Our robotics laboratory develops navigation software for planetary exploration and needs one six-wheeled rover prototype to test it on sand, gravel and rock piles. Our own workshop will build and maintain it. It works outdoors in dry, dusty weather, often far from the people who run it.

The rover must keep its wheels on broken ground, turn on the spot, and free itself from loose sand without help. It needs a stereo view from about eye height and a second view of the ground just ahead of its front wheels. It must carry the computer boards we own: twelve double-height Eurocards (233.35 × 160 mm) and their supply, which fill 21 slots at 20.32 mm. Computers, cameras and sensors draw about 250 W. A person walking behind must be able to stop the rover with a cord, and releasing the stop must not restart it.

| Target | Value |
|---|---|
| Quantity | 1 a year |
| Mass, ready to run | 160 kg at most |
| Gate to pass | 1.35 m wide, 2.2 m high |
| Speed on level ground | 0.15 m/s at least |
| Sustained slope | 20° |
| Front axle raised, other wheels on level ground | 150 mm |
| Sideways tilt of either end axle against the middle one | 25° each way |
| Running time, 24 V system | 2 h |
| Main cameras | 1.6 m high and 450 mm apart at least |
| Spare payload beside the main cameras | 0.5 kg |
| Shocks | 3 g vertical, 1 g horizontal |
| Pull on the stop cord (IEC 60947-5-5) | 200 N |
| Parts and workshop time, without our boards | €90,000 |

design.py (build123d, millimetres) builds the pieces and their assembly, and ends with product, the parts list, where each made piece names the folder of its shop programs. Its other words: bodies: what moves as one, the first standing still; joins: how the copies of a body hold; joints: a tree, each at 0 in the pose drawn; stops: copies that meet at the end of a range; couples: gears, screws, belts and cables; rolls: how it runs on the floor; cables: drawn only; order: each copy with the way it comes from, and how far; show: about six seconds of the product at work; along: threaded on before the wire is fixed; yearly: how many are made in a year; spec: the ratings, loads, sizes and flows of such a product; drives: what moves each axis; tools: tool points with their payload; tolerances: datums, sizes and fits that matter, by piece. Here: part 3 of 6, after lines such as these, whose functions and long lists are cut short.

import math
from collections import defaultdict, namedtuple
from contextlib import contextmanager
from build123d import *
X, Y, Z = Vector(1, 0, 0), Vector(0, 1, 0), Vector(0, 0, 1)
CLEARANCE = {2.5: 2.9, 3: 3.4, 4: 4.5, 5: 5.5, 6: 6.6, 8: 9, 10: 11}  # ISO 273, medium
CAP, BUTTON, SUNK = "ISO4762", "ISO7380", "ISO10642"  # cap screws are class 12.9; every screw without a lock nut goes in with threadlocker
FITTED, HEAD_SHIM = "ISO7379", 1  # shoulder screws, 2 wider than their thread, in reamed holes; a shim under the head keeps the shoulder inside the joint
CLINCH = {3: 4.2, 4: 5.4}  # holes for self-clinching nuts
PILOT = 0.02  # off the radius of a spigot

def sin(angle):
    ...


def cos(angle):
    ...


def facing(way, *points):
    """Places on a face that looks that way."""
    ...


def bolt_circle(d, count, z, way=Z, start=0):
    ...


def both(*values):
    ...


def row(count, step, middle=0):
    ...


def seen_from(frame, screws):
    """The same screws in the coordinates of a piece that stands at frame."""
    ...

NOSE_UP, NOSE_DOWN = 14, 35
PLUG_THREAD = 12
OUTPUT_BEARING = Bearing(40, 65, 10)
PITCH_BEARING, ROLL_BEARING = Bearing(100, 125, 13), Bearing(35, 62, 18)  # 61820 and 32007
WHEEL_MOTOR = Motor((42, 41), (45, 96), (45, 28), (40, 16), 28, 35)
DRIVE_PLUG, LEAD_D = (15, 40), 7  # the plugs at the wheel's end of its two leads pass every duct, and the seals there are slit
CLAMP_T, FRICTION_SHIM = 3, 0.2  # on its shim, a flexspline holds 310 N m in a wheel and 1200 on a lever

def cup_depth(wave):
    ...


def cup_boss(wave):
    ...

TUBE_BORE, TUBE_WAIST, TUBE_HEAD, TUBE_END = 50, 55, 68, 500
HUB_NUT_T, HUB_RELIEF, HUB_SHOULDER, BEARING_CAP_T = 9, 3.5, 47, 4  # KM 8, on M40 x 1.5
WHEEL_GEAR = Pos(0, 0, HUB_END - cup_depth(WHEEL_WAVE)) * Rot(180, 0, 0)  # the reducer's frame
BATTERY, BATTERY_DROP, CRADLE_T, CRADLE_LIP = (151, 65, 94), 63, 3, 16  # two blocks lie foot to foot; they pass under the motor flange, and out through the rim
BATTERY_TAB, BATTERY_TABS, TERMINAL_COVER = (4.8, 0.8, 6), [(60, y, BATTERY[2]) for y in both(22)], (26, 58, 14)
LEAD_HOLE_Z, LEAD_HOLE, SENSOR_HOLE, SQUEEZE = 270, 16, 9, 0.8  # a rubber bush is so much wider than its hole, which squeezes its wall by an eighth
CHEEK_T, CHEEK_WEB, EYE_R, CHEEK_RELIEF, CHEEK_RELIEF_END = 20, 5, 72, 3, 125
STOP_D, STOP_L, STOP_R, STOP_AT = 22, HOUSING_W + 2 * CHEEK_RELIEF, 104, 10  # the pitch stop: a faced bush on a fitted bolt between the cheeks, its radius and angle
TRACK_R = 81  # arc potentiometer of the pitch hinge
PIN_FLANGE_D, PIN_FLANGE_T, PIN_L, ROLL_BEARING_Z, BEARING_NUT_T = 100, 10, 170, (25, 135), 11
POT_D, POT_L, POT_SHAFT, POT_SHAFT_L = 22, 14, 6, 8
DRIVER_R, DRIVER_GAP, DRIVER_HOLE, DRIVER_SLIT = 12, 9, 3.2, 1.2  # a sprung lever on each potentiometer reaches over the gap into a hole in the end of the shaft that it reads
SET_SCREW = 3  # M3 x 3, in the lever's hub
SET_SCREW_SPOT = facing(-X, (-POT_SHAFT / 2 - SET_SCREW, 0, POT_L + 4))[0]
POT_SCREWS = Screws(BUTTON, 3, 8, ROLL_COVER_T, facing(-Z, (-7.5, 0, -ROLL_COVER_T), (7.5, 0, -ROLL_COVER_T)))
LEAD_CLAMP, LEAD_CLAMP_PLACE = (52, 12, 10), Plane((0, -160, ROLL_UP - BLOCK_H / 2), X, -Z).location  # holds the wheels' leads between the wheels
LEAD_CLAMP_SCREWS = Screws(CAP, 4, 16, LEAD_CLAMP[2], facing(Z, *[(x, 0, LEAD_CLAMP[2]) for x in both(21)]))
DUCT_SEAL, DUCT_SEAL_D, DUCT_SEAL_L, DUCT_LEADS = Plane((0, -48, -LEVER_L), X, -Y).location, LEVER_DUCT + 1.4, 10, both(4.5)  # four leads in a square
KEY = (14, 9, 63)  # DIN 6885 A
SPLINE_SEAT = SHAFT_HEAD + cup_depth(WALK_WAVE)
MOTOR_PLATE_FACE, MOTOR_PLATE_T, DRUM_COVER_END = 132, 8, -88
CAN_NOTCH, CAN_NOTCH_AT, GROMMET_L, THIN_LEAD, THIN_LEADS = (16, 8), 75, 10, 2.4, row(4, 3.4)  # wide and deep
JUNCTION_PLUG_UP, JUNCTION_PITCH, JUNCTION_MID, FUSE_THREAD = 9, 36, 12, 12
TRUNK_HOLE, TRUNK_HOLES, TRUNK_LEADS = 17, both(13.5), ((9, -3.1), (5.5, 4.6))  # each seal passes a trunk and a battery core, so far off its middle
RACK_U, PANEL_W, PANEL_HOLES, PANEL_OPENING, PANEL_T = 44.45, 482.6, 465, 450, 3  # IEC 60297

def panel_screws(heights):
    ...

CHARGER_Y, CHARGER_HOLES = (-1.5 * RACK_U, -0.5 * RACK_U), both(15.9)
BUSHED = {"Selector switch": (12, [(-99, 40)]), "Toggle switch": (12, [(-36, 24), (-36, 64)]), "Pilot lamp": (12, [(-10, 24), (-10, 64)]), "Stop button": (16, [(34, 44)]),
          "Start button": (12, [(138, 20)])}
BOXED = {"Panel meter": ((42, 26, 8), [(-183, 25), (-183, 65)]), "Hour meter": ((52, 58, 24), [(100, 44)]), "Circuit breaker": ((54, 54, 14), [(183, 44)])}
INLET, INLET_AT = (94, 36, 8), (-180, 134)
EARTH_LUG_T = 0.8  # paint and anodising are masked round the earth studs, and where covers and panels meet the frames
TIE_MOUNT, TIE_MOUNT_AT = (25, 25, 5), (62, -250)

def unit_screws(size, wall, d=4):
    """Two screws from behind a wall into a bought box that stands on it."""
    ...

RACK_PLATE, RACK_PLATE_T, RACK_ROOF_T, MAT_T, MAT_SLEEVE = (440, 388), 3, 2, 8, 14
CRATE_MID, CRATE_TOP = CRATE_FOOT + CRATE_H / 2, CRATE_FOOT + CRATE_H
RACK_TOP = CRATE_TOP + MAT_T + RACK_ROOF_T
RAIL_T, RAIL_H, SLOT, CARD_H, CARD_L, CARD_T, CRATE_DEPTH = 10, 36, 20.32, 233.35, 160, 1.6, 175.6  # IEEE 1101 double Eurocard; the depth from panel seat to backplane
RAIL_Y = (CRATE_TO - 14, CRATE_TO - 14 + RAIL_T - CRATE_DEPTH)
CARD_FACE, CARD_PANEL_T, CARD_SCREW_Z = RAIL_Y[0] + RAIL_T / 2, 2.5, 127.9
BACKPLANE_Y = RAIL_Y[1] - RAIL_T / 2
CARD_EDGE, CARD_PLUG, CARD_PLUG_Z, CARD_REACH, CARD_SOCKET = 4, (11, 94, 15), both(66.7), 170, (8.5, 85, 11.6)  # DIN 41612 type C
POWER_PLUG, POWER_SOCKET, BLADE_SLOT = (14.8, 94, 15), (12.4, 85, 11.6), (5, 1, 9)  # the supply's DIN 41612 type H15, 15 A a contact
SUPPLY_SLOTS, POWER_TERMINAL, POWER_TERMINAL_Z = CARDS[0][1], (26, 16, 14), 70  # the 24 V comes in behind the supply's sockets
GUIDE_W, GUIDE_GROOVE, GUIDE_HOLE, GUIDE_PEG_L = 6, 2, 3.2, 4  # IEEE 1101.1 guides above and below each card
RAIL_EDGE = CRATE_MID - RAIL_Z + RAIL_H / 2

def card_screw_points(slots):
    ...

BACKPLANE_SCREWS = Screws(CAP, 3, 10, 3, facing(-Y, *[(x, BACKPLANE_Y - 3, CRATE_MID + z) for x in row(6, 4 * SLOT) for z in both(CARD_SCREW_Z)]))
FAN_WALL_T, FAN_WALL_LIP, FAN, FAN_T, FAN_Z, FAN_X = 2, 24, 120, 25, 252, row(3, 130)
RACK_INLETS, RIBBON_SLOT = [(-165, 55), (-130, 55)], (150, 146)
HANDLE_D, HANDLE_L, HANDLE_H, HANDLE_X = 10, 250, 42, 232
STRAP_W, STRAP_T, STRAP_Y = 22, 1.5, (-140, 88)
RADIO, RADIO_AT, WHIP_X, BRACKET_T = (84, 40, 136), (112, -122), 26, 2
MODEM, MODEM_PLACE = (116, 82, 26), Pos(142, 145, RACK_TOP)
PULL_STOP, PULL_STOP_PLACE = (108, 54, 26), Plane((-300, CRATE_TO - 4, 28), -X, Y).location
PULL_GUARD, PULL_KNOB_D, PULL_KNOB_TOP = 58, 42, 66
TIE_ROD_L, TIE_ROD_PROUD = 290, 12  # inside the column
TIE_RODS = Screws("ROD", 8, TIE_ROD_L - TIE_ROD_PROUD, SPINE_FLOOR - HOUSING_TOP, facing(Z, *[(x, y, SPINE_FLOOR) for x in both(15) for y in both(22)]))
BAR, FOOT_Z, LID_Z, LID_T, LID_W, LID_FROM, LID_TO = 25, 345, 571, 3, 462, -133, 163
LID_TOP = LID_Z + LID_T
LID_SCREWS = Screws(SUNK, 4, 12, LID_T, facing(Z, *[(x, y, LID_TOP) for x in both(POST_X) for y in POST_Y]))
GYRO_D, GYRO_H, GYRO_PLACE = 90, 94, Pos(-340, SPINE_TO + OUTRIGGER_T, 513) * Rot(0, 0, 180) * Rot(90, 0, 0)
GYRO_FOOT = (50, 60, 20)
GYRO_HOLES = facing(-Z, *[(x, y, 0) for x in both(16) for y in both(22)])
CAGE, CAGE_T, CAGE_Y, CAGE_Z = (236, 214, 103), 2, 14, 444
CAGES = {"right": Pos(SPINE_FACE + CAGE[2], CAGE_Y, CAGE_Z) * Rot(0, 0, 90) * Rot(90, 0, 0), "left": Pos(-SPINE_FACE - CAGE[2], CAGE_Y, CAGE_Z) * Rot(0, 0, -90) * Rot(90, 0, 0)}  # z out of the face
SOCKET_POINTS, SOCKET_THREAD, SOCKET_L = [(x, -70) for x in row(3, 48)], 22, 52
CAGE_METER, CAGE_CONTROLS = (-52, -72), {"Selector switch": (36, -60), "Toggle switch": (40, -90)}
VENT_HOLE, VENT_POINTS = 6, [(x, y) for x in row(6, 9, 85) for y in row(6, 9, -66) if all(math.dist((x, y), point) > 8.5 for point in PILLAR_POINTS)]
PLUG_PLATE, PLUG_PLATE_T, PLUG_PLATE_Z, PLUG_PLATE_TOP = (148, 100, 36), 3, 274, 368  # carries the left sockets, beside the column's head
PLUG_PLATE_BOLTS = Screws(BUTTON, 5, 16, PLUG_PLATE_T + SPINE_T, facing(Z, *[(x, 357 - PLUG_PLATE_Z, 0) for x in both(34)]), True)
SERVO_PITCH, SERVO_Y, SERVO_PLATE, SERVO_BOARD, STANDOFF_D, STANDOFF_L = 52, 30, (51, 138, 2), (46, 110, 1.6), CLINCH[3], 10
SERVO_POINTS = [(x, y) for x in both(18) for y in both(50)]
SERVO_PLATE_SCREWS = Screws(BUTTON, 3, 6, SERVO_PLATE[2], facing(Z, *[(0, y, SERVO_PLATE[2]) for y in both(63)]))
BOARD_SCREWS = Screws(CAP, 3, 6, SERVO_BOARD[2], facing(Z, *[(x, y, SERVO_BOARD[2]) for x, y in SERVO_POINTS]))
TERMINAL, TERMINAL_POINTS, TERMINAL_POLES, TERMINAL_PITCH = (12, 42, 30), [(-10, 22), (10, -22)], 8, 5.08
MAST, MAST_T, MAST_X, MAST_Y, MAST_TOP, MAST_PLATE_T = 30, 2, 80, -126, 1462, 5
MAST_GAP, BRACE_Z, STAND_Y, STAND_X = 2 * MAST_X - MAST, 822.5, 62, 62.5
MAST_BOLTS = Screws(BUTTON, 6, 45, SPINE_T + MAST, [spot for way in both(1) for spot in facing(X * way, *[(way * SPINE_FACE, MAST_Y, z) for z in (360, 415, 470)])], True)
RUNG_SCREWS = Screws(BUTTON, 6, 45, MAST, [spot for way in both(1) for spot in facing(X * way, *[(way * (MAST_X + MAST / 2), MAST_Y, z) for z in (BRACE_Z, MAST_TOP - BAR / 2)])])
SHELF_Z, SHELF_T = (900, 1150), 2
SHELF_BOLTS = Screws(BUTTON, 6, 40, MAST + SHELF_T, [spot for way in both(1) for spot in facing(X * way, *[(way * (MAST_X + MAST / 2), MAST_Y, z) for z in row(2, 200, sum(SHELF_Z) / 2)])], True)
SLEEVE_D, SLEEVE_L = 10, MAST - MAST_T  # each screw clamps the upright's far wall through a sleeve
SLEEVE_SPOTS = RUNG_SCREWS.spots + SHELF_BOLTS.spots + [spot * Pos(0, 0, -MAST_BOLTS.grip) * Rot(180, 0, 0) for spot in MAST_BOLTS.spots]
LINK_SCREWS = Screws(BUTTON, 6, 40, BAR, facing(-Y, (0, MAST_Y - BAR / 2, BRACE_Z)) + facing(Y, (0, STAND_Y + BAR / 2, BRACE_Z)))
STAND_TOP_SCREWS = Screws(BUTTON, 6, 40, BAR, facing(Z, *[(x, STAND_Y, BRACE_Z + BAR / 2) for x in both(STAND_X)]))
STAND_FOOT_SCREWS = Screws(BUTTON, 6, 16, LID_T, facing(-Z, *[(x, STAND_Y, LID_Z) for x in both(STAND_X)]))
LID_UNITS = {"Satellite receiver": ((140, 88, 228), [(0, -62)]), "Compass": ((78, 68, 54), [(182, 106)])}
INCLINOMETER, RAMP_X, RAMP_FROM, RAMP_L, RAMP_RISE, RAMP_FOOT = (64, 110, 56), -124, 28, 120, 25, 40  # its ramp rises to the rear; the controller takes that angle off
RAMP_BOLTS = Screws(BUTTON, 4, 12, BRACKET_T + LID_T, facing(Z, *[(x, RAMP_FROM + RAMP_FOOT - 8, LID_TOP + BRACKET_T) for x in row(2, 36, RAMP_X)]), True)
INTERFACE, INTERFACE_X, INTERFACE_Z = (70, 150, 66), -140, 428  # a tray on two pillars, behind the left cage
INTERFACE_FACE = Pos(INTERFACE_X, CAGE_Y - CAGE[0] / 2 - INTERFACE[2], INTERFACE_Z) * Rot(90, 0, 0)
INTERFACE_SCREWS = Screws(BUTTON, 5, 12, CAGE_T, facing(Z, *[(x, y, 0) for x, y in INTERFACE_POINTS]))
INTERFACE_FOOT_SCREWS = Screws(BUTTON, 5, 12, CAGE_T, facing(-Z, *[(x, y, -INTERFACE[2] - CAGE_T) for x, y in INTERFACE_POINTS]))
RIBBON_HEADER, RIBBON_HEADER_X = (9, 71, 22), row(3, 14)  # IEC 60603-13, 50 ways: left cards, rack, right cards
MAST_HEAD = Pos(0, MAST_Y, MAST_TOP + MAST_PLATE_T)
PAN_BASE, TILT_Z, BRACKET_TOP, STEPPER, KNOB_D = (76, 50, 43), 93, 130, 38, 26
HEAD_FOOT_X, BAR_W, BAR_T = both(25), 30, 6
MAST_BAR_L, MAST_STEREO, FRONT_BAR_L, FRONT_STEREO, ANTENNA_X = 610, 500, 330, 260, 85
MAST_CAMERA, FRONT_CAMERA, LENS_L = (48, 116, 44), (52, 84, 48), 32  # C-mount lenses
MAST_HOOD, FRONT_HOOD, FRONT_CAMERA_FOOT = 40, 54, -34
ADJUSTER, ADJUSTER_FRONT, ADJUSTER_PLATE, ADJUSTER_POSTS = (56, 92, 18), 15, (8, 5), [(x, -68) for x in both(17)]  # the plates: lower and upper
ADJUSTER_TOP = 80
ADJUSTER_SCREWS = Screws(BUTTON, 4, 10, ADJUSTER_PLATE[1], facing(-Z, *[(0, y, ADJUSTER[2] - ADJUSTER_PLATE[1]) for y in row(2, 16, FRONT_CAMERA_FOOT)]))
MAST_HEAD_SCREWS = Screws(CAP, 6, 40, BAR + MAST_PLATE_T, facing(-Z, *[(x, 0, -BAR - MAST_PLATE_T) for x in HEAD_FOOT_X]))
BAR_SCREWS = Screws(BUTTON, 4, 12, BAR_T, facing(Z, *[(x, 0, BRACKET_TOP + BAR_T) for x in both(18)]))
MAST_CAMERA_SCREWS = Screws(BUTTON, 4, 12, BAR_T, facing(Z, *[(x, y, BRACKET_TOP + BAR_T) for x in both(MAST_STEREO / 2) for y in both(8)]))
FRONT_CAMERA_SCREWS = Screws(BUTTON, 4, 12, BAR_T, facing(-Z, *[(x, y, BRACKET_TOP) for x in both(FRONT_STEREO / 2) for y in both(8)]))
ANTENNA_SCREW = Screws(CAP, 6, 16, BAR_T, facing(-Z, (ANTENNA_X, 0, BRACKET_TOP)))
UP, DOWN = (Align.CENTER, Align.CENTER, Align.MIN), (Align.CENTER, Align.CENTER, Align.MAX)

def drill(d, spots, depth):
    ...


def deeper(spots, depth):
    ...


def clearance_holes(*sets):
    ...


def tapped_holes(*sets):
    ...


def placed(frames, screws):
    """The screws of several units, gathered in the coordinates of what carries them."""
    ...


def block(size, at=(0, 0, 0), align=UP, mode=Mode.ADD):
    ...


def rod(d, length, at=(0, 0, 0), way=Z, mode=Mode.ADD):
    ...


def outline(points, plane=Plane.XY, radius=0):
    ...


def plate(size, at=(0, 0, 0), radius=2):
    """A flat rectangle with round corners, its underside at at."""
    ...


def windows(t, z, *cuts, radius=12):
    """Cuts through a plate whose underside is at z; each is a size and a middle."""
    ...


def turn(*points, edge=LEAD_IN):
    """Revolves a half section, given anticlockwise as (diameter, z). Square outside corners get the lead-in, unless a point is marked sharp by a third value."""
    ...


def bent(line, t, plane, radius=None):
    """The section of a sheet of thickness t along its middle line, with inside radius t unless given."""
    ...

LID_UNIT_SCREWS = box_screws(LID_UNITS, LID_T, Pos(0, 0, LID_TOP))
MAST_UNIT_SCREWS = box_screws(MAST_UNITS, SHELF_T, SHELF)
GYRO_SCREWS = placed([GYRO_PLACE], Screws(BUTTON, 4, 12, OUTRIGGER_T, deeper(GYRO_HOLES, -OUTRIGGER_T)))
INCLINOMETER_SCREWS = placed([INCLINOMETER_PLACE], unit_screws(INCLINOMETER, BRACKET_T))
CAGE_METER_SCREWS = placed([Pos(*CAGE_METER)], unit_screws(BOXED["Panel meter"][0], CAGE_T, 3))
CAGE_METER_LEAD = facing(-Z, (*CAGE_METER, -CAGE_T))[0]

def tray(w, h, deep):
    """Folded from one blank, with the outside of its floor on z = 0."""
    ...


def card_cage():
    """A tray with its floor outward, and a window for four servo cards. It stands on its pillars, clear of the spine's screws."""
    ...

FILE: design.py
def make_left_card_cage():
    with BuildPart() as cage:
        card_cage()
        drill(VENT_HOLE, facing(Z, *[(x, y, 0) for x, y in VENT_POINTS]), CAGE_T)
        for piece, at in CAGE_CONTROLS.items():
            drill(BUSHED[piece][0] + 0.3, [Pos(*at)], CAGE_T)
        drill(SENSOR_HOLE, [CAGE_METER_LEAD], CAGE_T)
        clearance_holes(CAGE_METER_SCREWS, seen_from(CAGES["left"], placed([INTERFACE_FACE], INTERFACE_FOOT_SCREWS)))
    return cage.part


def make_plug_plate():
    """A channel with three sockets, hung on the spine's left wall by a tongue."""
    (w, h, deep), t = PLUG_PLATE, PLUG_PLATE_T
    half = (w - t) / 2
    with BuildPart() as channel:
        extrude(bent([(-half, -deep), (-half, -t / 2), (half, -t / 2), (half, -deep)], t, Plane.XZ), amount=h / 2, both=True)
        block((w - 40, PLUG_PLATE_TOP - PLUG_PLATE_Z, t), align=(Align.CENTER, Align.MIN, Align.MAX))
        drill(SOCKET_THREAD + 0.3, facing(Z, *[(x, 0, 0) for x, _ in SOCKET_POINTS]), t)
        clearance_holes(PLUG_PLATE_BOLTS)
    return channel.part

def make_interface_housing():
    with BuildPart() as housing:
        tray(INTERFACE[0], INTERFACE[1], INTERFACE[2] - 1)
        windows(CAGE_T, -CAGE_T, ((2 * RIBBON_HEADER_X[-1] + RIBBON_HEADER[0] + 2, RIBBON_HEADER[1] + 2), (0, 0)), radius=1)
        drill(STANDOFF_D, facing(Z, *[(x, y, 0) for x, y in SERVO_POINTS]), CAGE_T)  # for the M3 standoffs
        clearance_holes(INTERFACE_SCREWS)
    return housing.part


def make_interface_card():
    """In the servo cards' size: gathers both cages' signals and the potentiometers into the rack's ribbon, and fuses their 5 V."""
    return make_servo_board()


def make_inclinometer_ramp():
    z = LID_TOP + BRACKET_T / 2
    end, top = RAMP_FROM - RAMP_L * cos(RAMP_RISE), z + RAMP_L * sin(RAMP_RISE)
    with BuildPart() as ramp:
        extrude(bent([(RAMP_FROM + RAMP_FOOT, z), (RAMP_FROM, z), (end, top), (end, LID_TOP)], BRACKET_T, Plane.YZ.offset(RAMP_X)), amount=INCLINOMETER[0] / 2, both=True)
        clearance_holes(RAMP_BOLTS, INCLINOMETER_SCREWS)
    return ramp.part


def make_servo_plate():
    with BuildPart() as front:
        plate(SERVO_PLATE, radius=1)
        windows(SERVO_PLATE[2], 0, *[((TERMINAL[0] + 2, TERMINAL[1] + 2), at) for at in TERMINAL_POINTS], radius=1)
        drill(STANDOFF_D, facing(Z, *[(x, y, SERVO_PLATE[2]) for x, y in SERVO_POINTS]), SERVO_PLATE[2])  # for the M3 standoffs
        clearance_holes(SERVO_PLATE_SCREWS)
    return front.part


def make_servo_board():
    """One H-bridge with its gate drivers and current limit, the brake's switch and the encoder's pull-ups."""
    with BuildPart() as board:
        block(SERVO_BOARD)
        drill(3.2, BOARD_SCREWS.spots, SERVO_BOARD[2])
    return board.part


def make_lever_servo_board():
    """The same card with a lower current limit, and a red mask to tell it by."""
    return make_servo_board()


def make_lid():
    with BuildPart() as lid:
        plate((LID_W, LID_TO - LID_FROM, LID_T), (0, (LID_FROM + LID_TO) / 2, LID_Z))
        for x in both(MAST_X):
            block((MAST + 2, MAST + 2, LID_T), (x, MAST_Y, LID_Z), mode=Mode.SUBTRACT)
        clearance_holes(LID_SCREWS, STAND_FOOT_SCREWS, RAMP_BOLTS, *LID_UNIT_SCREWS)
    return lid.part


def make_mast_upright():
    with BuildPart() as upright:
        with BuildSketch(Plane((MAST_X, MAST_Y, FOOT_Z))):
            Rectangle(MAST, MAST)
            Rectangle(MAST - 2 * MAST_T, MAST - 2 * MAST_T, mode=Mode.SUBTRACT)
        extrude(amount=MAST_TOP - FOOT_Z)
        clearance_holes(MAST_BOLTS, RUNG_SCREWS, SHELF_BOLTS)
        drill(SLEEVE_D + 0.2, SLEEVE_SPOTS, MAST_T)
    return upright.part


def make_top_rung():
    with BuildPart() as rung:
        block((MAST_GAP, BAR, BAR), (0, MAST_Y, MAST_TOP - BAR))
        tapped_holes(RUNG_SCREWS)
        clearance_holes(placed([MAST_HEAD], MAST_HEAD_SCREWS))
    return rung.part


def make_lower_rung():
    with BuildPart() as rung:
        block((MAST_GAP, BAR, BAR), (0, MAST_Y, BRACE_Z - BAR / 2))
        tapped_holes(RUNG_SCREWS)
        clearance_holes(LINK_SCREWS)
    return rung.part


def make_mast_plate():
    with BuildPart() as top:
        plate((2 * MAST_X + MAST, MAST + 10, MAST_PLATE_T), (0, MAST_Y, MAST_TOP))
        clearance_holes(placed([MAST_HEAD], MAST_HEAD_SCREWS))
    return top.part


def make_mast_shelf():
    """A channel between the uprights; the camera electronics hang on its back."""
    x, y = (MAST_GAP - SHELF_T) / 2, MAST_Y - MAST / 2 + SHELF_T / 2
    with BuildPart() as shelf:
        extrude(bent([(-x, MAST_Y + MAST / 2), (-x, y), (x, y), (x, MAST_Y + MAST / 2)], SHELF_T, Plane.XY.offset(SHELF_Z[0])), amount=SHELF_Z[1] - SHELF_Z[0], dir=Z)
        clearance_holes(SHELF_BOLTS, *MAST_UNIT_SCREWS)
    return shelf.part


def make_stand_leg():
    with BuildPart() as leg:
        block((BAR, BAR, BRACE_Z - BAR / 2 - LID_TOP), (STAND_X, STAND_Y, LID_TOP))
        tapped_holes(STAND_TOP_SCREWS, STAND_FOOT_SCREWS)
    return leg.part


def make_stand_beam():
    with BuildPart() as beam:
        block((2 * STAND_X + BAR, BAR, BAR), (0, STAND_Y, BRACE_Z - BAR / 2))
        clearance_holes(STAND_TOP_SCREWS, LINK_SCREWS)
    return beam.part


def make_mast_brace():
    with BuildPart() as brace:
        block((BAR, STAND_Y - MAST_Y - BAR, BAR), (0, (STAND_Y + MAST_Y) / 2, BRACE_Z - BAR / 2))
        tapped_holes(LINK_SCREWS)
    return brace.part


def make_mast_camera_bar():
    with BuildPart() as bar:
        block((MAST_BAR_L, BAR_W, BAR_T), (0, 0, BRACKET_TOP))
        clearance_holes(BAR_SCREWS, MAST_CAMERA_SCREWS, ANTENNA_SCREW)
    return bar.part


def make_front_camera_bar():
    with BuildPart() as bar:
        block((FRONT_BAR_L, BAR_W, BAR_T), (0, 0, BRACKET_TOP))
        clearance_holes(BAR_SCREWS, FRONT_CAMERA_SCREWS)
    return bar.part


# ================================================================ standard parts

HEADS = {CAP: {2.5: (4.5, 2.5, 2), 3: (5.5, 3, 2.5), 4: (7, 4, 3), 5: (8.5, 5, 4), 6: (10, 6, 5), 8: (13, 8, 6)},
         BUTTON: {3: (5.7, 1.65, 2), 4: (7.6, 2.2, 2.5), 5: (9.5, 2.75, 3), 6: (10.5, 3.3, 4)},
         SUNK: {4: (8.96, 0, 2.5), 5: (11.2, 0, 3)}}  # diameter, height, key
NUTS = {4: (7, 3.2, 5), 5: (8, 4.7, 6.2), 6: (10, 5.2, 7), 8: (13, 6.8, 9.2), 10: (16, 8.4, 11.4)}  # ISO 10511: across flats, height of the flats and in all
SCREW_NAMES = {CAP: "Cap screw", BUTTON: "Button screw", SUNK: "Countersunk screw"}
FITTED_SIZES = {8: (16, 7, 5, 13), 10: (18, 9, 6, 16)}  # head, its height, key, length of the thread


def hexagon(across, height, z=0, mode=Mode.ADD):
    with BuildSketch(Plane.XY.offset(z)) as flats:
        RegularPolygon(across / 2, 6, major_radius=False)
    extrude(flats.sketch, amount=height, mode=mode)


def make_screw(kind, d, length):
    head, high, key = HEADS[kind][d]
    crown = {CAP: [(d, 0), (head, 0), (head, high)], BUTTON: [(d, 0), (head, 0), (head, 0.15 * high), (0.8 * head, 0.65 * high), (0.55 * head, high)], SUNK: [(d, (d - head) / 2), (head, 0)]}[kind]
    with BuildPart() as screw:
        turn((0, -length), (d, -length), *crown, (0, high), edge=0)
        hexagon(key, -0.35 * d, high, Mode.SUBTRACT)
    return screw.part


def make_fitted_bolt(screws):
    (head, high, key, thread), d, length = FITTED_SIZES[screws.d], screws.d, screws.length
    shoulder = d + 2 - 0.03
    with BuildPart() as bolt:
        turn((0, -length - thread), (d, -length - thread), (d, -length), (shoulder, -length), (shoulder, 0), (head, 0), (head, high), (0, high), edge=0.4)
        hexagon(key, -high / 2, high, Mode.SUBTRACT)
    return bolt.part


def make_head_shim(screws):
    return make_ring(screws.d + 2.1, FITTED_SIZES[screws.d][0], HEAD_SHIM)


def make_nut(d):
    with BuildPart() as nut:
        hexagon(*NUTS[d][:2])
        rod(0.87 * NUTS[d][0], NUTS[d][2])
        Hole(d / 2, 2 * d)
    return nut.part


def make_clinch_nut(d):
    body, high = {3: (6.3, 1.5), 4: (7.9, 2)}[d]
    with BuildPart() as nut:
        turn((d, -0.9), (CLINCH[d], -0.9), (CLINCH[d], 0), (body, 0), (body, high), (d, high), edge=0)
    return nut.part


def make_dowel(d, length):
    with BuildPart() as dowel:
        turn((0, 0), (d, 0), (d, length), (0, length), edge=0.8)
    return dowel.part


def make_bush(hole, bore, length):
    """Rubber, pushed into a hole round a lead."""
    with BuildPart() as bush:
        turn((bore, -length), (hole + SQUEEZE, -length), (hole + SQUEEZE, 0), (hole + 3, 0), (hole + 3, 1.5), (bore, 1.5), edge=0)
    return bush.part


def make_duct_seal():
    with BuildPart() as seal:
        rod(DUCT_SEAL_D, DUCT_SEAL_L, way=-Z)
        drill(LEAD_D, facing(Z, *[(x, y, 0) for x in DUCT_LEADS for y in DUCT_LEADS]), DUCT_SEAL_L)
    return seal.part


def make_lead_grommet():
    """Slit to each hole; the can's notch squeezes it on the motor plate."""
    wide, deep = CAN_NOTCH
    with BuildPart() as grommet:
        block((GROMMET_L, wide + 2 * SQUEEZE, deep + SQUEEZE), align=(Align.MIN, Align.CENTER, Align.MIN))
        drill(THIN_LEAD, facing(X, *[(GROMMET_L, y, deep / 2) for y in THIN_LEADS]), GROMMET_L)
    return grommet.part


def make_lead_clamp():
    with BuildPart() as clamp:
        plate(LEAD_CLAMP, radius=3)
        block((4 * LEAD_D + 1, LEAD_CLAMP[1], LEAD_D), mode=Mode.SUBTRACT)
        clearance_holes(LEAD_CLAMP_SCREWS)
    return clamp.part


def make_tie_mount():
    with BuildPart() as mount:
        plate((*TIE_MOUNT[:2], 1.5))
        block((10, 10, TIE_MOUNT[2]))
        block((10, 5.2, 2), (0, 0, 1.5), mode=Mode.SUBTRACT)
    return mount.part


def make_earth_lug():
    with BuildPart() as lug:
        rod(8, EARTH_LUG_T)
        block((10, 4, EARTH_LUG_T), (-6, 0, 0))
        block((6, 4, 4), (-10, 0, 0))
        Hole(2.15, 2)
    return lug.part


def make_tie_rod():
    with BuildPart() as tie:
        rod(TIE_RODS.d, TIE_ROD_L, way=-Z)
    return tie.part


def make_rivet(grip):
    with BuildPart() as rivet:
        turn((0, -grip - 1.8), (3.6, -grip - 1.25), (5.2, -grip), (3, -grip), (3, 0), (5.2, 0), (3.6, 1.25), (0, 1.8), edge=0)
    return rivet.part


def make_ring(bore, od, width):
    with BuildPart() as ring:
        turn((bore, 0), (od, 0), (od, width), (bore, width), edge=0)
    return ring.part


def make_panel_nut(d):
    with BuildPart() as nut:
        hexagon(d + 4, 3)
        Hole(d / 2, 2 * d)
    return nut.part


def make_inner_ring(bearing):
    """With its raceway."""
    bore, od, width = bearing
    land, ball = bore + 0.27 * (od - bore), 0.14 * (od - bore)
    with BuildPart() as ring:
        turn((bore, 0), (land, 0), (land, width), (bore, width), edge=0.4)
        with Locations((0, 0, width / 2)):
            Torus((bore + od) / 4, ball + 0.1, mode=Mode.SUBTRACT)
    return ring.part


def make_outer_ring(bearing):
    """With the rolling elements and the seals on both sides."""
    bore, od, width = bearing
    land, lip = od - 0.27 * (od - bore), bore + 0.27 * (od - bore) + 0.4
    with BuildPart() as ring:
        turn((land, 0), (od, 0), (od, width), (land, width), (land, width - 0.4), (lip, width - 0.4), (lip, width - 1), (land, width - 1), (land, 1), (lip, 1), (lip, 0.4), (land, 0.4), edge=0.15)
        with Locations((0, 0, width / 2)):
            Torus((bore + od) / 4, 0.14 * (od - bore))
    return ring.part


def make_crossed_inner_ring():
    bore, _, width = OUTPUT_BEARING
    with BuildPart() as ring:
        turn((bore, 0), (50, 0), (50, width / 2 - 1.8), (46.4, width / 2), (50, width / 2 + 1.8), (50, width), (bore, width), edge=0.4)
    return ring.part


def make_crossed_outer_ring():
    """With the rollers and the seals on both sides."""
    _, od, width = OUTPUT_BEARING
    half = [(52, 2.3), (54, 3.3), (54, 1), (50.4, 1), (50.4, 0.4), (54, 0.4), (54, 0), (od, 0)]
    with BuildPart() as ring:
        turn((46.6, width / 2, 0), *half, *[(d, width - z) for d, z in half[::-1]], edge=0.15)
    return ring.part


def make_hub_nut():
    """Its narrow face is on z = 0."""
    with BuildPart() as nut:
        turn((OUTPUT_BEARING.bore, 0), (50, 0), (58, 2.3), (58, HUB_NUT_T), (OUTPUT_BEARING.bore, HUB_NUT_T), edge=0)
        with PolarLocations(29, 4):
            Box(5, 6, HUB_NUT_T, align=UP, mode=Mode.SUBTRACT)
    return nut.part


def make_bearing_cone():
    """With its rollers and cage; the cup's back is on z = 0."""
    with BuildPart() as cone:
        turn((ROLL_BEARING.bore, 0), (43, 0), (43, 1), (50.4, 1), (57.2, 13), (50, 15), (50, ROLL_BEARING.width), (ROLL_BEARING.bore, ROLL_BEARING.width))
    return cone.part


def make_bearing_cup():
    with BuildPart() as cup:
        turn((50, 0), (ROLL_BEARING.od, 0), (ROLL_BEARING.od, 14), (58, 14))
    return cup.part


def make_lip_seal(seal):
    bore, od, w = seal
    with BuildPart() as lip:
        turn((bore + 0.44 * w, 0), (od, 0), (od, w), (od - 0.55 * w, w), (od - 0.55 * w, 0.28 * w), (bore + 0.6 * w, 0.28 * w), (bore + 0.7 * w, 0.95 * w), (bore + 0.46 * w, 0.95 * w), (bore, 0.72 * w),
             (bore + 0.41 * w, 0.28 * w), edge=0)
    return lip.part


def make_circlip(groove, t, back, lug, gap, hole):
    """DIN 471, as it sits in its groove: widest opposite the gap, with two lugs for the pliers."""
    r = groove / 2
    with BuildPart() as clip:
        with BuildSketch():
            Circle(r + lug)
            Rectangle(gap + 4 * hole, r + lug, align=(Align.CENTER, Align.MAX), mode=Mode.INTERSECT)
            with Locations((0, back / 4)):
                Circle(r + 0.75 * back)
            Circle(r, mode=Mode.SUBTRACT)
            Rectangle(gap, groove, align=(Align.CENTER, Align.MAX), mode=Mode.SUBTRACT)
            with Locations(*[(x, -r - lug / 2) for x in both(gap / 2 + hole)]):
                Circle(hole / 2, mode=Mode.SUBTRACT)
        extrude(amount=t)
    return clip.part


def make_bearing_nut():
    """Its nylon ring lies in the collar."""
    with BuildPart() as nut:
        turn((35, 0), (44, 0), (52, 2), (52, 8), (46, 8), (46, BEARING_NUT_T), (35, BEARING_NUT_T), edge=0)
        with PolarLocations(26, 4):
            Box(4, 5, 8, align=UP, mode=Mode.SUBTRACT)
    return nut.part


def make_key():
    with BuildPart() as key:
        with BuildSketch():
            SlotOverall(KEY[2], KEY[0])
        extrude(amount=KEY[1])
    return key.part


def make_hub_plug():
    with BuildPart() as plug:
        turn((0, -4), (PLUG_THREAD, -4), (PLUG_THREAD, 0), (24, 0), (24, 1), (18, 2), (0, 2), edge=0)
        hexagon(6, -4, 2, Mode.SUBTRACT)
    return plug.part


def make_pillar(length):
    with BuildPart() as pillar:
        hexagon(10, -length)
        drill(5, facing(Z, (0, 0, 0)) + facing(-Z, (0, 0, -length)), 15)
    return pillar.part


def make_handle():
    with BuildPart() as handle:
        with BuildLine(Plane.XZ) as bow:
            FilletPolyline((-HANDLE_L / 2, 0), (-HANDLE_L / 2, HANDLE_H), (HANDLE_L / 2, HANDLE_H), (HANDLE_L / 2, 0), radius=14)
        with BuildSketch(Plane((-HANDLE_L / 2, 0, 0))):
            Circle(HANDLE_D / 2)
        sweep(path=bow.line)
        drill(4, facing(-Z, *[(x, 0, 0) for x in both(HANDLE_L / 2)]), 10)
    return handle.part


# ================================================================ bought drive parts


def make_circular_spline(wave):
    with BuildPart() as ring:
        turn((1.002 * wave.pitch, 0, 0), (wave.od, 0), (wave.od, wave.width), (1.002 * wave.pitch, wave.width, 0), edge=0.8)
        drill(wave.hole, bolt_circle(wave.pcd, 12, wave.width), wave.width)
    return ring.part


def make_flexspline(wave):
    d, t, low = 0.993 * wave.pitch, 0.012 * wave.pitch, -cup_depth(wave)
    with BuildPart() as cup:
        turn((wave.bore, low), (wave.boss, low), (wave.boss, low + t / 2), (d - 8 * t, low + t / 2), (d - t, low + 4 * t), (d - t, -t), (d, 0), (d, wave.width), (d - 3 * t, wave.width), (d - 3 * t, low + 4.5 * t),
             (d - 9 * t, low + 1.5 * t), (wave.boss, low + 1.5 * t), (wave.boss, low + cup_boss(wave)), (wave.bore, low + cup_boss(wave)), edge=0)
        drill(wave.hole, bolt_circle(wave.boss_pcd, 8, 0), -low)
    return cup.part


def make_friction_shim(wave):
    with BuildPart() as shim:
        rod(wave.boss, FRICTION_SHIM, (0, 0, -cup_depth(wave)), -Z)
        drill(wave.bore + 0.2, [Location()], wave.length)
        drill(wave.hole, bolt_circle(wave.boss_pcd, 8, 0), wave.length)
    return shim.part


def make_end_screw(wave):
    """With a captive wide washer: it draws the wave generator against the shaft's collar."""
    d = wave.screw
    with BuildPart() as screw:
        turn((0, -2 * d), (d, -2 * d), (d, 0), (3 * d, 0), (3 * d, 1.5), (1.8 * d, 1.5), (d, 4.5), (0, 4.5), edge=0)
        hexagon(d - 2, -2, 4.5, Mode.SUBTRACT)
    return screw.part


def make_wave_generator(wave):
    top, face = wave.width + wave.proud, wave.width - 0.3
    with BuildPart() as plug:
        turn((wave.shaft, 0), (0.95 * wave.pitch, 0), (0.95 * wave.pitch, face), (0.88 * wave.pitch, face), (0.88 * wave.pitch, face - 3), (0.76 * wave.pitch, face - 3), (0.76 * wave.pitch, face), (wave.hub, face),
             (wave.hub, top), (wave.shaft, top), edge=0)
        block((wave.key, wave.shaft / 2 + wave.keyway, top), align=(Align.CENTER, Align.MIN, Align.MIN), mode=Mode.SUBTRACT)
    return plug.part


def stage_end(motor, stages):
    return sum(length for _, length in motor[:stages])


def make_gearhead(motor, wave):
    """Its face on z = 0; motor, brake and encoder follow above."""
    d, length = motor.gearhead
    with BuildPart() as case:
        turn((wave.shaft + 0.1, -2), (motor.pilot - 2 * PILOT, -2), (motor.pilot - 2 * PILOT, 0), (d, 0), (d, length), (0, length), (0, 16), (wave.shaft + 0.1, 16), edge=0.4)
        drill(4, bolt_circle(motor.pcd, 4, 0, -Z, 45), 10)
    return case.part


def make_stage(motor, stage):
    d, length = motor[stage]
    with BuildPart() as case:
        turn((0, stage_end(motor, stage)), (d, stage_end(motor, stage)), (d, stage_end(motor, stage + 1)), (0, stage_end(motor, stage + 1)), edge=1)
    return case.part


WHEEL_REACH, WALK_REACH = WHEEL_GEAR.position.Z - TUBE_END, MOTOR_PLATE_FACE - SPLINE_SEAT  # from the gearhead's face to the wave generator's


def shaft_end(reach):
    return facing(-Z, (0, 0, 0.3 - reach))


def make_gearhead_shaft(wave, reach):
    """With its collar and key."""
    collar = wave.width + wave.proud - reach
    with BuildPart() as shaft:
        turn((0, 0.3 - reach), (wave.shaft, 0.3 - reach), (wave.shaft, collar), (wave.shaft + 4, collar), (wave.shaft + 4, -2.2), (wave.shaft, -2.2), (wave.shaft, 15.8), (0, 15.8))
        block((wave.key, wave.shaft / 2 + wave.keyway - 0.1, 13), (0, 0, 1.3 - reach), (Align.CENTER, Align.MIN, Align.MIN))
        drill(wave.screw, shaft_end(reach), 2.5 * wave.screw)
    return shaft.part


def make_battery():
    """The standard 151 x 65 x 94 case, standing, with its two tabs."""
    with BuildPart() as battery:
        plate(BATTERY, radius=4)
        for at in BATTERY_TABS:
            block(BATTERY_TAB, at)
    return battery.part


def make_terminal_cover():
    with BuildPart() as cover:
        plate(TERMINAL_COVER, (BATTERY_TABS[0][0], 0, BATTERY[2]), 3)
        for at in BATTERY_TABS:
            block(BATTERY_TAB, at, mode=Mode.SUBTRACT)
    return cover.part


def make_drive_plug():
    d, length = DRIVE_PLUG
    end = stage_end(WHEEL_MOTOR, 4)
    with BuildPart() as plug:
        turn((0, end), (12, end), (12, end + 6), (d, end + 6), (d, end + length - 10), (LEAD_D + 2, end + length), (0, end + length))
    return plug.part


def make_potentiometer():
    with BuildPart() as pot:
        turn((0, 0), (POT_D, 0), (POT_D, POT_L), (POT_SHAFT + 0.1, POT_L), (POT_SHAFT + 0.1, POT_L - 8), (0, POT_L - 8))
        drill(POT_SCREWS.d, deeper(POT_SCREWS.spots, POT_SCREWS.grip), 6.5)
    return pot.part


def make_potentiometer_shaft():
    with BuildPart() as shaft:
        turn((0, POT_L - 7.8), (POT_SHAFT, POT_L - 7.8), (POT_SHAFT, POT_L + POT_SHAFT_L), (0, POT_L + POT_SHAFT_L))
    return shaft.part


def make_sensor_driver():
    """A set screw holds its hub on the potentiometer's shaft at the zero; the springy arm takes up what the two axes differ, and the split pin goes in with a finger's push."""
    with BuildPart() as driver:
        rod(POT_SHAFT + 2 * SET_SCREW, 6, (0, 0, POT_L + 1))
        block((DRIVER_R + 3, 6, 1.5), (0, 0, POT_L + 5.5), (Align.MIN, Align.CENTER, Align.MIN))
        rod(DRIVER_HOLE - 0.2, DRIVER_GAP - 1, (DRIVER_R, 0, POT_L + 7))
        rod(DRIVER_HOLE + 0.04, 3, (DRIVER_R, 0, POT_L + DRIVER_GAP + 3))  # only the tip bears, so that the halves spring
        chamfer(driver.edges().group_by(Axis.Z)[-1], 0.8)
        block((DRIVER_HOLE + 1, DRIVER_SLIT, DRIVER_GAP), (DRIVER_R, 0, POT_L + 7.5), mode=Mode.SUBTRACT)
        rod(POT_SHAFT, POT_L + 7, mode=Mode.SUBTRACT)
        drill(SET_SCREW, [SET_SCREW_SPOT], SET_SCREW + 1)
    return driver.part


def make_set_screw():
    with BuildPart() as screw:
        turn((0, -SET_SCREW), (SET_SCREW, -SET_SCREW), (SET_SCREW, 0, 0), (0, 0), edge=0.35)
        hexagon(1.5, -1.2, 1.2, Mode.SUBTRACT)
    return screw.part


def make_arc_track():
    ends = (STOP_AT - NOSE_DOWN + 0.5, STOP_AT + NOSE_UP + 3)
    with BuildPart() as track:
        with BuildSketch(Plane.YZ):
            Circle(TRACK_R + 5)
            Circle(TRACK_R - 5, mode=Mode.SUBTRACT)
            Polygon((0, 0), *[(150 * cos(a), 150 * sin(a)) for a in (ends[0] - 4, ends[1])], align=None, mode=Mode.INTERSECT)
        extrude(amount=-0.8)
    return track.part


def make_wiper():
    with BuildPart() as wiper:
        turn((0, 0.8 - CHEEK_T), (3, 0.8 - CHEEK_T), (3, CHEEK_RELIEF - CHEEK_T), (6, CHEEK_RELIEF - CHEEK_T), (6, 0), (0, 0))
    return wiper.part


# ================================================================ bought electrics


def housing(size, wall, d=4, radius=3):
    """A box on z = 0 with two tapped holes in its back."""
    plate(size, radius=radius)
    screws = unit_screws(size, wall, d)
    drill(d, deeper(screws.spots, wall), min(8, size[2] - 1))


def make_box(size, d=4):
    with BuildPart() as unit:
        housing(size, 0, d)
        chamfer(unit.edges().group_by(Axis.Z)[-1], 1.5)
    return unit.part


def make_plugged_box(size, count, d=12):
    """A box with a row of round plugs along its top edge."""
    with BuildPart() as unit:
        housing(size, 0)
        chamfer(unit.edges().group_by(Axis.Z)[-1], 1.5)
        for x in row(count, (size[0] - 10) / count):
            rod(d, 7, (x, size[1] / 2 - d, size[2]))
    return unit.part


def make_panel_meter():
    size = BOXED["Panel meter"][0]
    with BuildPart() as meter:
        housing(size, 0, 3, 1)
        block((size[0] - 14, size[1] - 10, 1.5), (0, 0, size[2]), DOWN, Mode.SUBTRACT)
    return meter.part


def make_hour_meter():
    size = BOXED["Hour meter"][0]
    with BuildPart() as meter:
        housing(size, 0, 3)
        block((36, 20, 1.5), (0, 10, size[2]), DOWN, Mode.SUBTRACT)
    return meter.part


def make_circuit_breaker():
    size = BOXED["Circuit breaker"][0]
    with BuildPart() as breaker:
        housing(size, 0, 3, 1)
        block((size[0] - 4, 26, 6), (0, 0, size[2]))
        block((34, 6, 10), (-4, -4, size[2] + 6))
    return breaker.part


def make_control(d, collar, knob):
    """A panel control: threaded bush and body below z = 0, collar and knob (diameter, height) above."""
    with BuildPart() as control:
        turn((0, -26), (d - 2, -26), (d - 2, -12), (d, -12), (d, 0), (collar, 0), (collar, 4), (knob[0], 4), (0.85 * knob[0], knob[1]), (0, knob[1]), edge=0)
        if collar > 25:
            block((7, collar + 4, 10), (0, 0, knob[1] - 2))
    return control.part


def make_charger():
    """A 1U supply: two meters, two knobs with their lamps, a rocker and a vent in its screwed front plate."""
    with BuildPart() as charger:
        plate((PANEL_W, RACK_U - 0.8, PANEL_T), radius=1)
        block((430, RACK_U - 3, 280), align=DOWN)
        for x in (-62, 68):
            block((42, 26, 3), (x, 0, PANEL_T))
            block((28, 15, 2), (x, 0, PANEL_T + 3), DOWN, Mode.SUBTRACT)
        for x in (-12, 34):
            rod(14, 18, (x, -4, PANEL_T))
        block((28, 14, 5), (-131, 0, PANEL_T))
        for d, high, points in ((5.5, 1.5, [(-208, 4), (-151, 0), (-111, 0), (98, 0), (211, -6)]), (4, 2.5, [(2, 9), (20, 9), (108, 0)])):  # screw heads; lamps
            for at in points:
                rod(d, high, (*at, PANEL_T))
        drill(3.5, facing(Z, *[(x, y, PANEL_T) for x in row(12, 7.5, 160) for y in row(5, 6.5)]), PANEL_T)
        clearance_holes(panel_screws(CHARGER_HOLES))
    return charger.part


def make_mains_inlet():
    with BuildPart() as inlet:
        housing(INLET, 0, radius=1)
        plate((30, 20, 26), (0, 0, INLET[2]), 6)
    return inlet.part

def make_fuse_holder():
    with BuildPart() as holder:
        turn((0, -22), (10, -22), (10, -10), (FUSE_THREAD, -10), (FUSE_THREAD, 0), (15, 0), (15, 3), (12.5, 3), (12.5, 14), (0, 14), edge=0.4)
    return holder.part


def make_trunk_seal():
    with BuildPart() as seal:
        rod(TRUNK_HOLE + SQUEEZE, DUCT_SEAL_L, way=-Z)
        for d, x in TRUNK_LEADS:
            drill(d, facing(Z, (x, 0, 0)), DUCT_SEAL_L)
    return seal.part


def make_ribbon_header():
    """Box header and plug, standing on the back of the interface board."""
    with BuildPart() as header:
        block(RIBBON_HEADER)
        block((2, RIBBON_HEADER[1] - 6, 3), (0, 0, RIBBON_HEADER[2]), DOWN, Mode.SUBTRACT)
    return header.part


def make_round_connector():
    with BuildPart() as plug:
        turn((0, -16), (18, -16), (18, -10), (SOCKET_THREAD, -10), (SOCKET_THREAD, 0), (34, 0), (34, 3), (26, 3), (26, 10), (33, 10), (33, 26), (26, 26), (26, 40), (17, 52), (0, 52), edge=0.6)
    return plug.part


def make_terminal():
    """Header and plug, standing on the back of the servo card."""
    with BuildPart() as terminal:
        block(TERMINAL)
        block((5, TERMINAL[1], 9), (TERMINAL[0] / 2 - 2.5, 0, TERMINAL[2]), DOWN, Mode.SUBTRACT)
        drill(3, facing(Z, *[(-2.5, y, TERMINAL[2]) for y in row(TERMINAL_POLES, TERMINAL_PITCH)]), 5)
    return terminal.part


def make_card(slots):
    """A VME module: front panel on z = 0 with its ejectors and sockets, board, shield and two plugs behind; the supply's are power plugs."""
    w = slots * SLOT - 0.4
    plug, socket = (POWER_PLUG, POWER_SOCKET) if slots == SUPPLY_SLOTS else (CARD_PLUG, CARD_SOCKET)
    with BuildPart() as card:
        block((w, 262, CARD_PANEL_T))
        block((CARD_T, CARD_H, CARD_L + 2.5), (CARD_EDGE - w / 2, 0, 0), DOWN)
        for y in CARD_PLUG_Z:
            at = (CARD_EDGE + (CARD_T + plug[0] - w) / 2, y, -CARD_REACH)
            block(plug, at)
            block((socket[0] + 0.4, socket[1] + 0.4, CARD_REACH + socket[2] - CRATE_DEPTH + 0.3), at, mode=Mode.SUBTRACT)
        block((w - 8, CARD_H - 30, CARD_L - 20), (0.8, 0, -14), DOWN)
        for y in both(114):
            block((min(w - 4, 30), 10, 16), (0, y, CARD_PANEL_T))
        if slots < SUPPLY_SLOTS:
            for y, length in ((62, 54), (0, 32), (-56, 40)):
                plate((11, length, 9), (0, y, CARD_PANEL_T), 2)
        drill(CLEARANCE[2.5], facing(Z, *[(x, y, CARD_PANEL_T) for x, y in card_screw_points(slots)]), CARD_PANEL_T)
    return card.part


def make_backplane():
    """Two sockets in each of the cards' sixteen slots, and two power sockets with a terminal for the supply."""
    def sockets(slots, plug):
        offset = SLOT / 2 - 0.2 - CARD_EDGE - (CARD_T + plug[0]) / 2
        return [Plane((x + offset, BACKPLANE_Y, CRATE_MID + z), -X, Y) for x in slots for z in CARD_PLUG_Z]

    slots = row(21, SLOT)
    with BuildPart() as backplane:
        block((21 * SLOT, 3, 262), (0, BACKPLANE_Y - 1.5, CRATE_MID), Align.CENTER)
        with Locations(*sockets(slots[SUPPLY_SLOTS:], CARD_PLUG)):
            Box(*CARD_SOCKET, align=UP)
        with Locations(*sockets([slots[SUPPLY_SLOTS - 1]], POWER_PLUG)):
            Box(*POWER_SOCKET, align=UP)
            with Locations(*[(2.5 * (-1) ** k, y, POWER_SOCKET[2]) for k, y in enumerate(row(15, 5.08))]):
                Box(*BLADE_SLOT, align=DOWN, mode=Mode.SUBTRACT)
        with Locations(Plane((RACK_INLETS[0][0], BACKPLANE_Y - 3, POWER_TERMINAL_Z), X, -Y)):
            Box(*POWER_TERMINAL, align=UP)
        clearance_holes(BACKPLANE_SCREWS)
    return backplane.part


def make_card_guide():
    """As a lower one: a grooved strip with a flared mouth, pegged into both rails."""
    floor, front = CRATE_MID - CARD_H / 2 - 0.2, CARD_FACE - 0.5
    with BuildPart() as guide:
        block((GUIDE_W, CRATE_DEPTH - 1, floor + GUIDE_GROOVE - RAIL_EDGE), (0, CARD_FACE - CRATE_DEPTH / 2, RAIL_EDGE))
        half = [(GUIDE_GROOVE / 2, BACKPLANE_Y), (GUIDE_GROOVE / 2, front - 8), (GUIDE_W / 2 - 0.6, front)]
        extrude(outline(half + [(-x, y) for x, y in half[::-1]], Plane.XY.offset(floor)), amount=GUIDE_GROOVE, mode=Mode.SUBTRACT)
        for y in RAIL_Y:
            rod(GUIDE_HOLE + 0.06, GUIDE_PEG_L, (0, y, RAIL_EDGE), -Z)
    return guide.part


FAN_HOLES = facing(-Z, *[(x, y, 0) for x in both(52.5) for y in both(52.5)])


def make_fan():
    with BuildPart() as fan:
        plate((FAN, FAN, FAN_T), radius=6)
        rod(FAN - 5, FAN_T, mode=Mode.SUBTRACT)
        rod(44, FAN_T)
        with PolarLocations(39, 4):
            Box(42, 5, 3, align=UP)
        with Locations((0, 0, 14)):
            with PolarLocations(38, 7):
                Box(36, 28, 1.5, rotation=(35, 0, 0))
        drill(4, FAN_HOLES, 14)
    return fan.part


def make_strap():
    """Webbing round the rack, with its cam buckle on the left side."""
    with BuildPart() as strap:
        with BuildSketch(Plane.XZ):
            with Locations((0, RACK_TOP / 2)):
                RectangleRounded(RACK_PLATE[0] + 2 * STRAP_T, RACK_TOP + 2 * STRAP_T, STRAP_T)
                Rectangle(RACK_PLATE[0], RACK_TOP, mode=Mode.SUBTRACT)
        extrude(amount=STRAP_W / 2, both=True)
        block((9, STRAP_W + 8, 40), (RACK_PLATE[0] / 2 + 5, 0, 45))
    return strap.part


def make_radio_modem():
    """The aerial's socket is at the inboard end of its top, and a blanking cap at the other."""
    with BuildPart() as radio:
        housing((RADIO[0], RADIO[2], RADIO[1]), 0)
        chamfer(radio.edges().group_by(Axis.Z)[-1], 1.5)
        rod(10, 10, (WHIP_X, RADIO[2] / 2, RADIO[1] / 2), Y)
        rod(12, 2, (-WHIP_X, RADIO[2] / 2, RADIO[1] / 2), Y)
        drill(8, facing(-X, (-RADIO[0] / 2, 30, RADIO[1] / 2 + 4)) + facing(Z, (-24, -30, RADIO[1])), 4)
    return radio.part


def make_whip():
    with BuildPart() as whip:
        turn((0, 0), (9, 0), (9, 40), (3, 46), (2.5, 330), (0, 330), edge=0)
    return whip.part


def make_network_bridge():
    with BuildPart() as bridge:
        housing(MODEM, 0, radius=8)
        chamfer(bridge.edges().group_by(Axis.Z)[-1], 3)
    return bridge.part


def make_pull_switch():
    """A rounded housing whose two tapering cheeks guard the knob between them."""
    w, h, deep = PULL_STOP
    with BuildPart() as switch:
        for z, less in ((0, 0), (PULL_GUARD, 16)):
            with BuildSketch(Plane.XY.offset(z)):
                RectangleRounded(w - less, h - less, 14)
        loft()
        fillet(switch.edges().group_by(Axis.Z)[-1], 6)
        saddle = [(-PULL_KNOB_D / 2 - 6, deep), (PULL_KNOB_D / 2 + 6, deep), (PULL_KNOB_D / 2 + 14, PULL_GUARD + 10), (-PULL_KNOB_D / 2 - 14, PULL_GUARD + 10)]
        extrude(outline(saddle, Plane.XZ, 5), amount=h, both=True, mode=Mode.SUBTRACT)
        drill(4, unit_screws(PULL_STOP, 0).spots, 8)
        rod(16, 8, (0, -h / 2 + 4, deep / 2), -Y)  # the lead's entry
    return switch.part


def make_pull_knob():
    """Bellows and mushroom, with the eye for the cord."""
    foot, top = PULL_STOP[2], PULL_KNOB_TOP
    with BuildPart() as knob:
        turn((0, foot), (38, foot), (40, foot + 5), (30, foot + 9), (38, foot + 13), (28, foot + 18), (PULL_KNOB_D, foot + 20), (PULL_KNOB_D, top - 12), (36, top - 6), (0, top - 4), edge=0)
        with Locations(Plane((0, 0, top), z_dir=X)):
            Torus(7, 2)
    return knob.part


def make_receiver():
    """A moulded field housing on end: two drafted halves at a seam band, on a plinth, with bumper ears, cooling ribs and a plug at each side."""
    w, deep, high = LID_UNITS["Satellite receiver"][0]
    seam, band, plinth = 12, 8, 8
    middle, tall = (high + plinth / 2) / 2, high - plinth / 2
    with BuildPart() as receiver:
        for face, shrink in ((deep / 2, 12), (-deep / 2 + 4, 18)):
            for y, less in ((seam, 4), (face, shrink)):
                with BuildSketch(Plane((0, y, middle), X, -Y)):
                    RectangleRounded(w - less, tall - less, 26 - less / 2)
            loft()
        for rim in (receiver.faces().sort_by(Axis.Y)[k].edges() for k in (0, -1)):
            fillet(rim, 9)
        with BuildSketch(Plane((0, seam, middle), X, -Y)):
            RectangleRounded(w + 4, tall, 28)
        extrude(amount=band / 2, both=True)
        with BuildPart():
            with Locations(*[(x, -14, z) for x in both(w / 2 - 6) for z in (40, high - 50)]):
                ears = Cylinder(19, 24)
            fillet(ears.edges().filter_by(GeomType.CIRCLE), 7)
        plate((w, deep - 30, plinth + 12), radius=8)
        for z in row(6, 22, middle):
            block((w - 56, 8, 8), (0, 4 - deep / 2, z), Align.CENTER)
        for way, z in ((-1, 138), (1, 116)):
            rod(16, 12, (way * (w / 2 - 12), 0, z), X * way)
        drill(4, unit_screws((w, deep), 0).spots, 8)
    return receiver.part


def make_gyro():
    with BuildPart() as gyro:
        plate(GYRO_FOOT, radius=3)
        drill(GYRO_SCREWS.d, GYRO_HOLES, 9)
        centre = GYRO_FOOT[2] + GYRO_D / 2 - 8
        rod(GYRO_D, GYRO_H, (0, -GYRO_H / 2, centre), Y)
        fillet(gyro.edges().filter_by(GeomType.CIRCLE).group_by(Axis.Y)[-1], 6)
        rod(22, 26, (0, -GYRO_H / 2, centre + 14), -Y)
    return gyro.part


def make_gland(d):
    across, high, bore = 19, 25, 9.6
    neck, cap = 0.8 * across, 1.12 * across
    with BuildPart() as gland:
        hexagon(across, 3.5)
        rod(d, 8, way=-Z)
        turn((0, 3.5), (neck, 3.5), (neck, 5.5), (cap, 5.5), (cap, high - 6), (0.92 * cap, high - 2.5), (neck, high), (0, high), edge=0)
        drill(bore, facing(Z, (0, 0, high)), high + 8)
    return gland.part


def make_cable_tie():
    """Drawn round the left upright and the spare leads behind it."""
    with BuildPart() as tie:
        with BuildSketch():
            with Locations((-4.5, -8.5)):
                RectangleRounded(MAST + 11.6, MAST + 19.6, 1.3)
                Rectangle(MAST + 9, MAST + 17, mode=Mode.SUBTRACT)
        extrude(amount=4.8)
        block((8, 5.6, 7.9), (0, -MAST / 2 - 20.5, -1.5))
    return tie.part


def make_loose_plug():
    """A D-sub plug in its hood; its lead enters on z = 0."""
    with BuildPart() as plug:
        extrude(outline([(-7, 0), (-20, -20), (-20, -46), (20, -46), (20, -20), (7, 0)], Plane.XZ, 2), amount=8, both=True)
        plate((26, 8, 6), (0, 0, -52))
    return plug.part


# ================================================================ bought stereo heads

KNOB_X, PAN_KNOB_Z, TILT_KNOB_Z, KNOB_Y = (-12, 4), 21, 67, (-62, -62)
HEAD_FOOT = facing(-Z, *[(x, 0, 0) for x in HEAD_FOOT_X])


def make_pan_base():
    """The pan worm's case, with its stepper lying rearward."""
    with BuildPart() as base:
        plate(PAN_BASE)
        block((STEPPER, -KNOB_Y[0], STEPPER), (KNOB_X[0], KNOB_Y[0] / 2, PAN_KNOB_Z), Align.CENTER)
        block((30, 44, 22), (22, -44, PAN_KNOB_Z), Align.CENTER)  # the plug
        drill(20.1, facing(Z, (0, 0, PAN_BASE[2])), 24)
        drill(6, HEAD_FOOT, 12)
    return base.part


def make_tilt_body():
    with BuildPart() as body:
        low = PAN_BASE[2] + 1
        rod(20, 24.8, (0, 0, low - 24.8))
        block((50, 44, TILT_Z - low), (0, 0, low))
        rod(44, 50, (-25, 0, TILT_Z), X)
        block((STEPPER, -KNOB_Y[1], STEPPER), (KNOB_X[1], KNOB_Y[1] / 2, TILT_KNOB_Z), Align.CENTER)
        rod(10.1, 50, (-25, 0, TILT_Z), X, Mode.SUBTRACT)
    return body.part


def make_tilt_bracket():
    with BuildPart() as bracket:
        block((62, BAR_W, 7), (0, 0, BRACKET_TOP), DOWN)
        for way in both(1):
            block((5.5, BAR_W, BRACKET_TOP - TILT_Z), (way * 28.25, 0, TILT_Z))
            rod(BAR_W, 5.5, (way * 25.5, 0, TILT_Z), X * way)
        rod(10, 62, (-31, 0, TILT_Z), X)
        drill(4, deeper(BAR_SCREWS.spots, BAR_T), 7)
    return bracket.part


def make_motor_knob():
    with BuildPart() as knob:
        turn((0, 0), (KNOB_D, 0), (KNOB_D, 9), (14, 12), (8, 12), (8, 16), (0, 16), edge=1)
    return knob.part


CAMERA_FOOT = facing(-Z, *[(0, y, 0) for y in both(8)])


MAST_CAMERA_FRONT, FRONT_CAMERA_FRONT = MAST_CAMERA[1] / 3, 62  # ahead of the foot


def make_camera_adjuster():
    """A tilt platform: its upper plate lies on two balls in front and two fine screws behind, which set the pair's axes parallel."""
    (w, length, high), (lower, upper) = ADJUSTER, ADJUSTER_PLATE
    middle = ADJUSTER_FRONT - length / 2
    with BuildPart() as adjuster:
        plate((w, length, lower), (0, middle, 0), 4)
        windows(lower, 0, ((24, 36), (0, FRONT_CAMERA_FOOT - 2)), radius=6)
        plate((w, length, upper), (0, middle, high - upper), 4)
        for x in both(17):
            rod(10, high - lower - upper, (x, 4, lower))
        for x, y in ADJUSTER_POSTS:
            for d, start, end in ((6, lower, ADJUSTER_TOP), (13, high, high + 30), (13, ADJUSTER_TOP - 18, ADJUSTER_TOP)):
                rod(d, end - start, (x, y, start))
        drill(4, CAMERA_FOOT, lower)
        clearance_holes(ADJUSTER_SCREWS)
    return adjuster.part


def make_camera(size, front, hood):
    """Its foot on z = 0, looking along y; a C-mount lens with focus ring and hood, and the video plug behind."""
    w, length, high = size
    with BuildPart() as camera:
        block(size, (0, front - length / 2, 0))
        chamfer(camera.edges().filter_by(Axis.Y), 2)
        for d, start, end in ((25.4, 0, 6), (high - 4, 6, 16), (high - 8, 16, 21), (hood, 21, LENS_L)):
            rod(d, end - start, (0, front + start, high / 2), Y)
        rod(hood - 6, 3, (0, front + LENS_L, high / 2), -Y, Mode.SUBTRACT)
        rod(12, 16, (0, front - length, high / 2), -Y)
        drill(4, CAMERA_FOOT, 8)
    return camera.part


ANTENNA_Z = 48


def make_antenna_stem():
    with BuildPart() as stem:
        turn((0, 0), (26, 0), (36, 8), (36, 20), (32, 22), (38, 26), (38, ANTENNA_Z), (0, ANTENNA_Z), edge=1)
        drill(6, facing(-Z, (0, 0, 0)), 13)
    return stem.part


def make_antenna():
    with BuildPart() as antenna:
        for z, side in ((ANTENNA_Z, 60), (ANTENNA_Z + 18, 84)):
            with BuildSketch(Plane.XY.offset(z)):
                RectangleRounded(side, side, 10)
        loft()
        plate((108, 108, 16), (0, 0, ANTENNA_Z + 18), 14)
        fillet(antenna.edges().group_by(Axis.Z)[-1], 5)
    return antenna.part


def make_stub_aerial():
    with BuildPart() as aerial:
        turn((0, 0), (8, 0), (6, 74), (0, 74), edge=0)
    return aerial.part


# ================================================================ where each copy stands, what it moves with, and when it goes in

places, bodies, joins, joints, couples, drives, stops, cables = defaultdict(list), defaultdict(list, middle=[]), [], [], [], [], [], []
fasteners, tyres, benches = {}, [], [[]]


def xyz(vector):
    return [round(v, 6) for v in vector]


def way_in(frame, way):
    return (frame * Pos(way)).position - frame.position


def copy_of(piece, body, place):
    places[piece].append(place)
    bodies[body].append(f"{piece}-{len(places[piece])}")
    return bodies[body][-1]


def step(copies, frame, way=Z, travel=60):
    """A step of the assembly: the copies come from that way."""
    benches[-1].append({"put": copies, "from": xyz(way_in(frame, way)), "travel": travel})
    return copies


def put(piece, body, place, way=Z, travel=60):
    return step([copy_of(piece, body, place)], place, way, travel)[0]


def put_each(piece, body, spots, travel=40):
    """Copies that each come along their own z; those that come the same way share a step."""
    ways = defaultdict(list)
    for spot in spots:
        ways[tuple(round(v, 4) + 0.0 for v in way_in(spot, Z))].append(spot)
    return [name for same in ways.values() for name in step([copy_of(piece, body, spot) for spot in same], same[0], Z, travel)]


def fasten(body, frame, *sets, room=4):
    for screws in sets:
        name = f"{SCREW_NAMES[screws.kind]} M{screws.d}x{screws.length}"
        fasteners[name] = f"{screws.kind} M{screws.d}x{screws.length}"
        put_each(name, body, [frame * spot for spot in screws.spots], screws.length + room)
        if screws.nuts:
            fasteners[f"Lock nut M{screws.d}"] = f"ISO10511 M{screws.d}"
            put_each(f"Lock nut M{screws.d}", body, [frame * spot * Rot(180, 0, 0) for spot in deeper(screws.spots, screws.grip)], screws.length - screws.grip + 2)
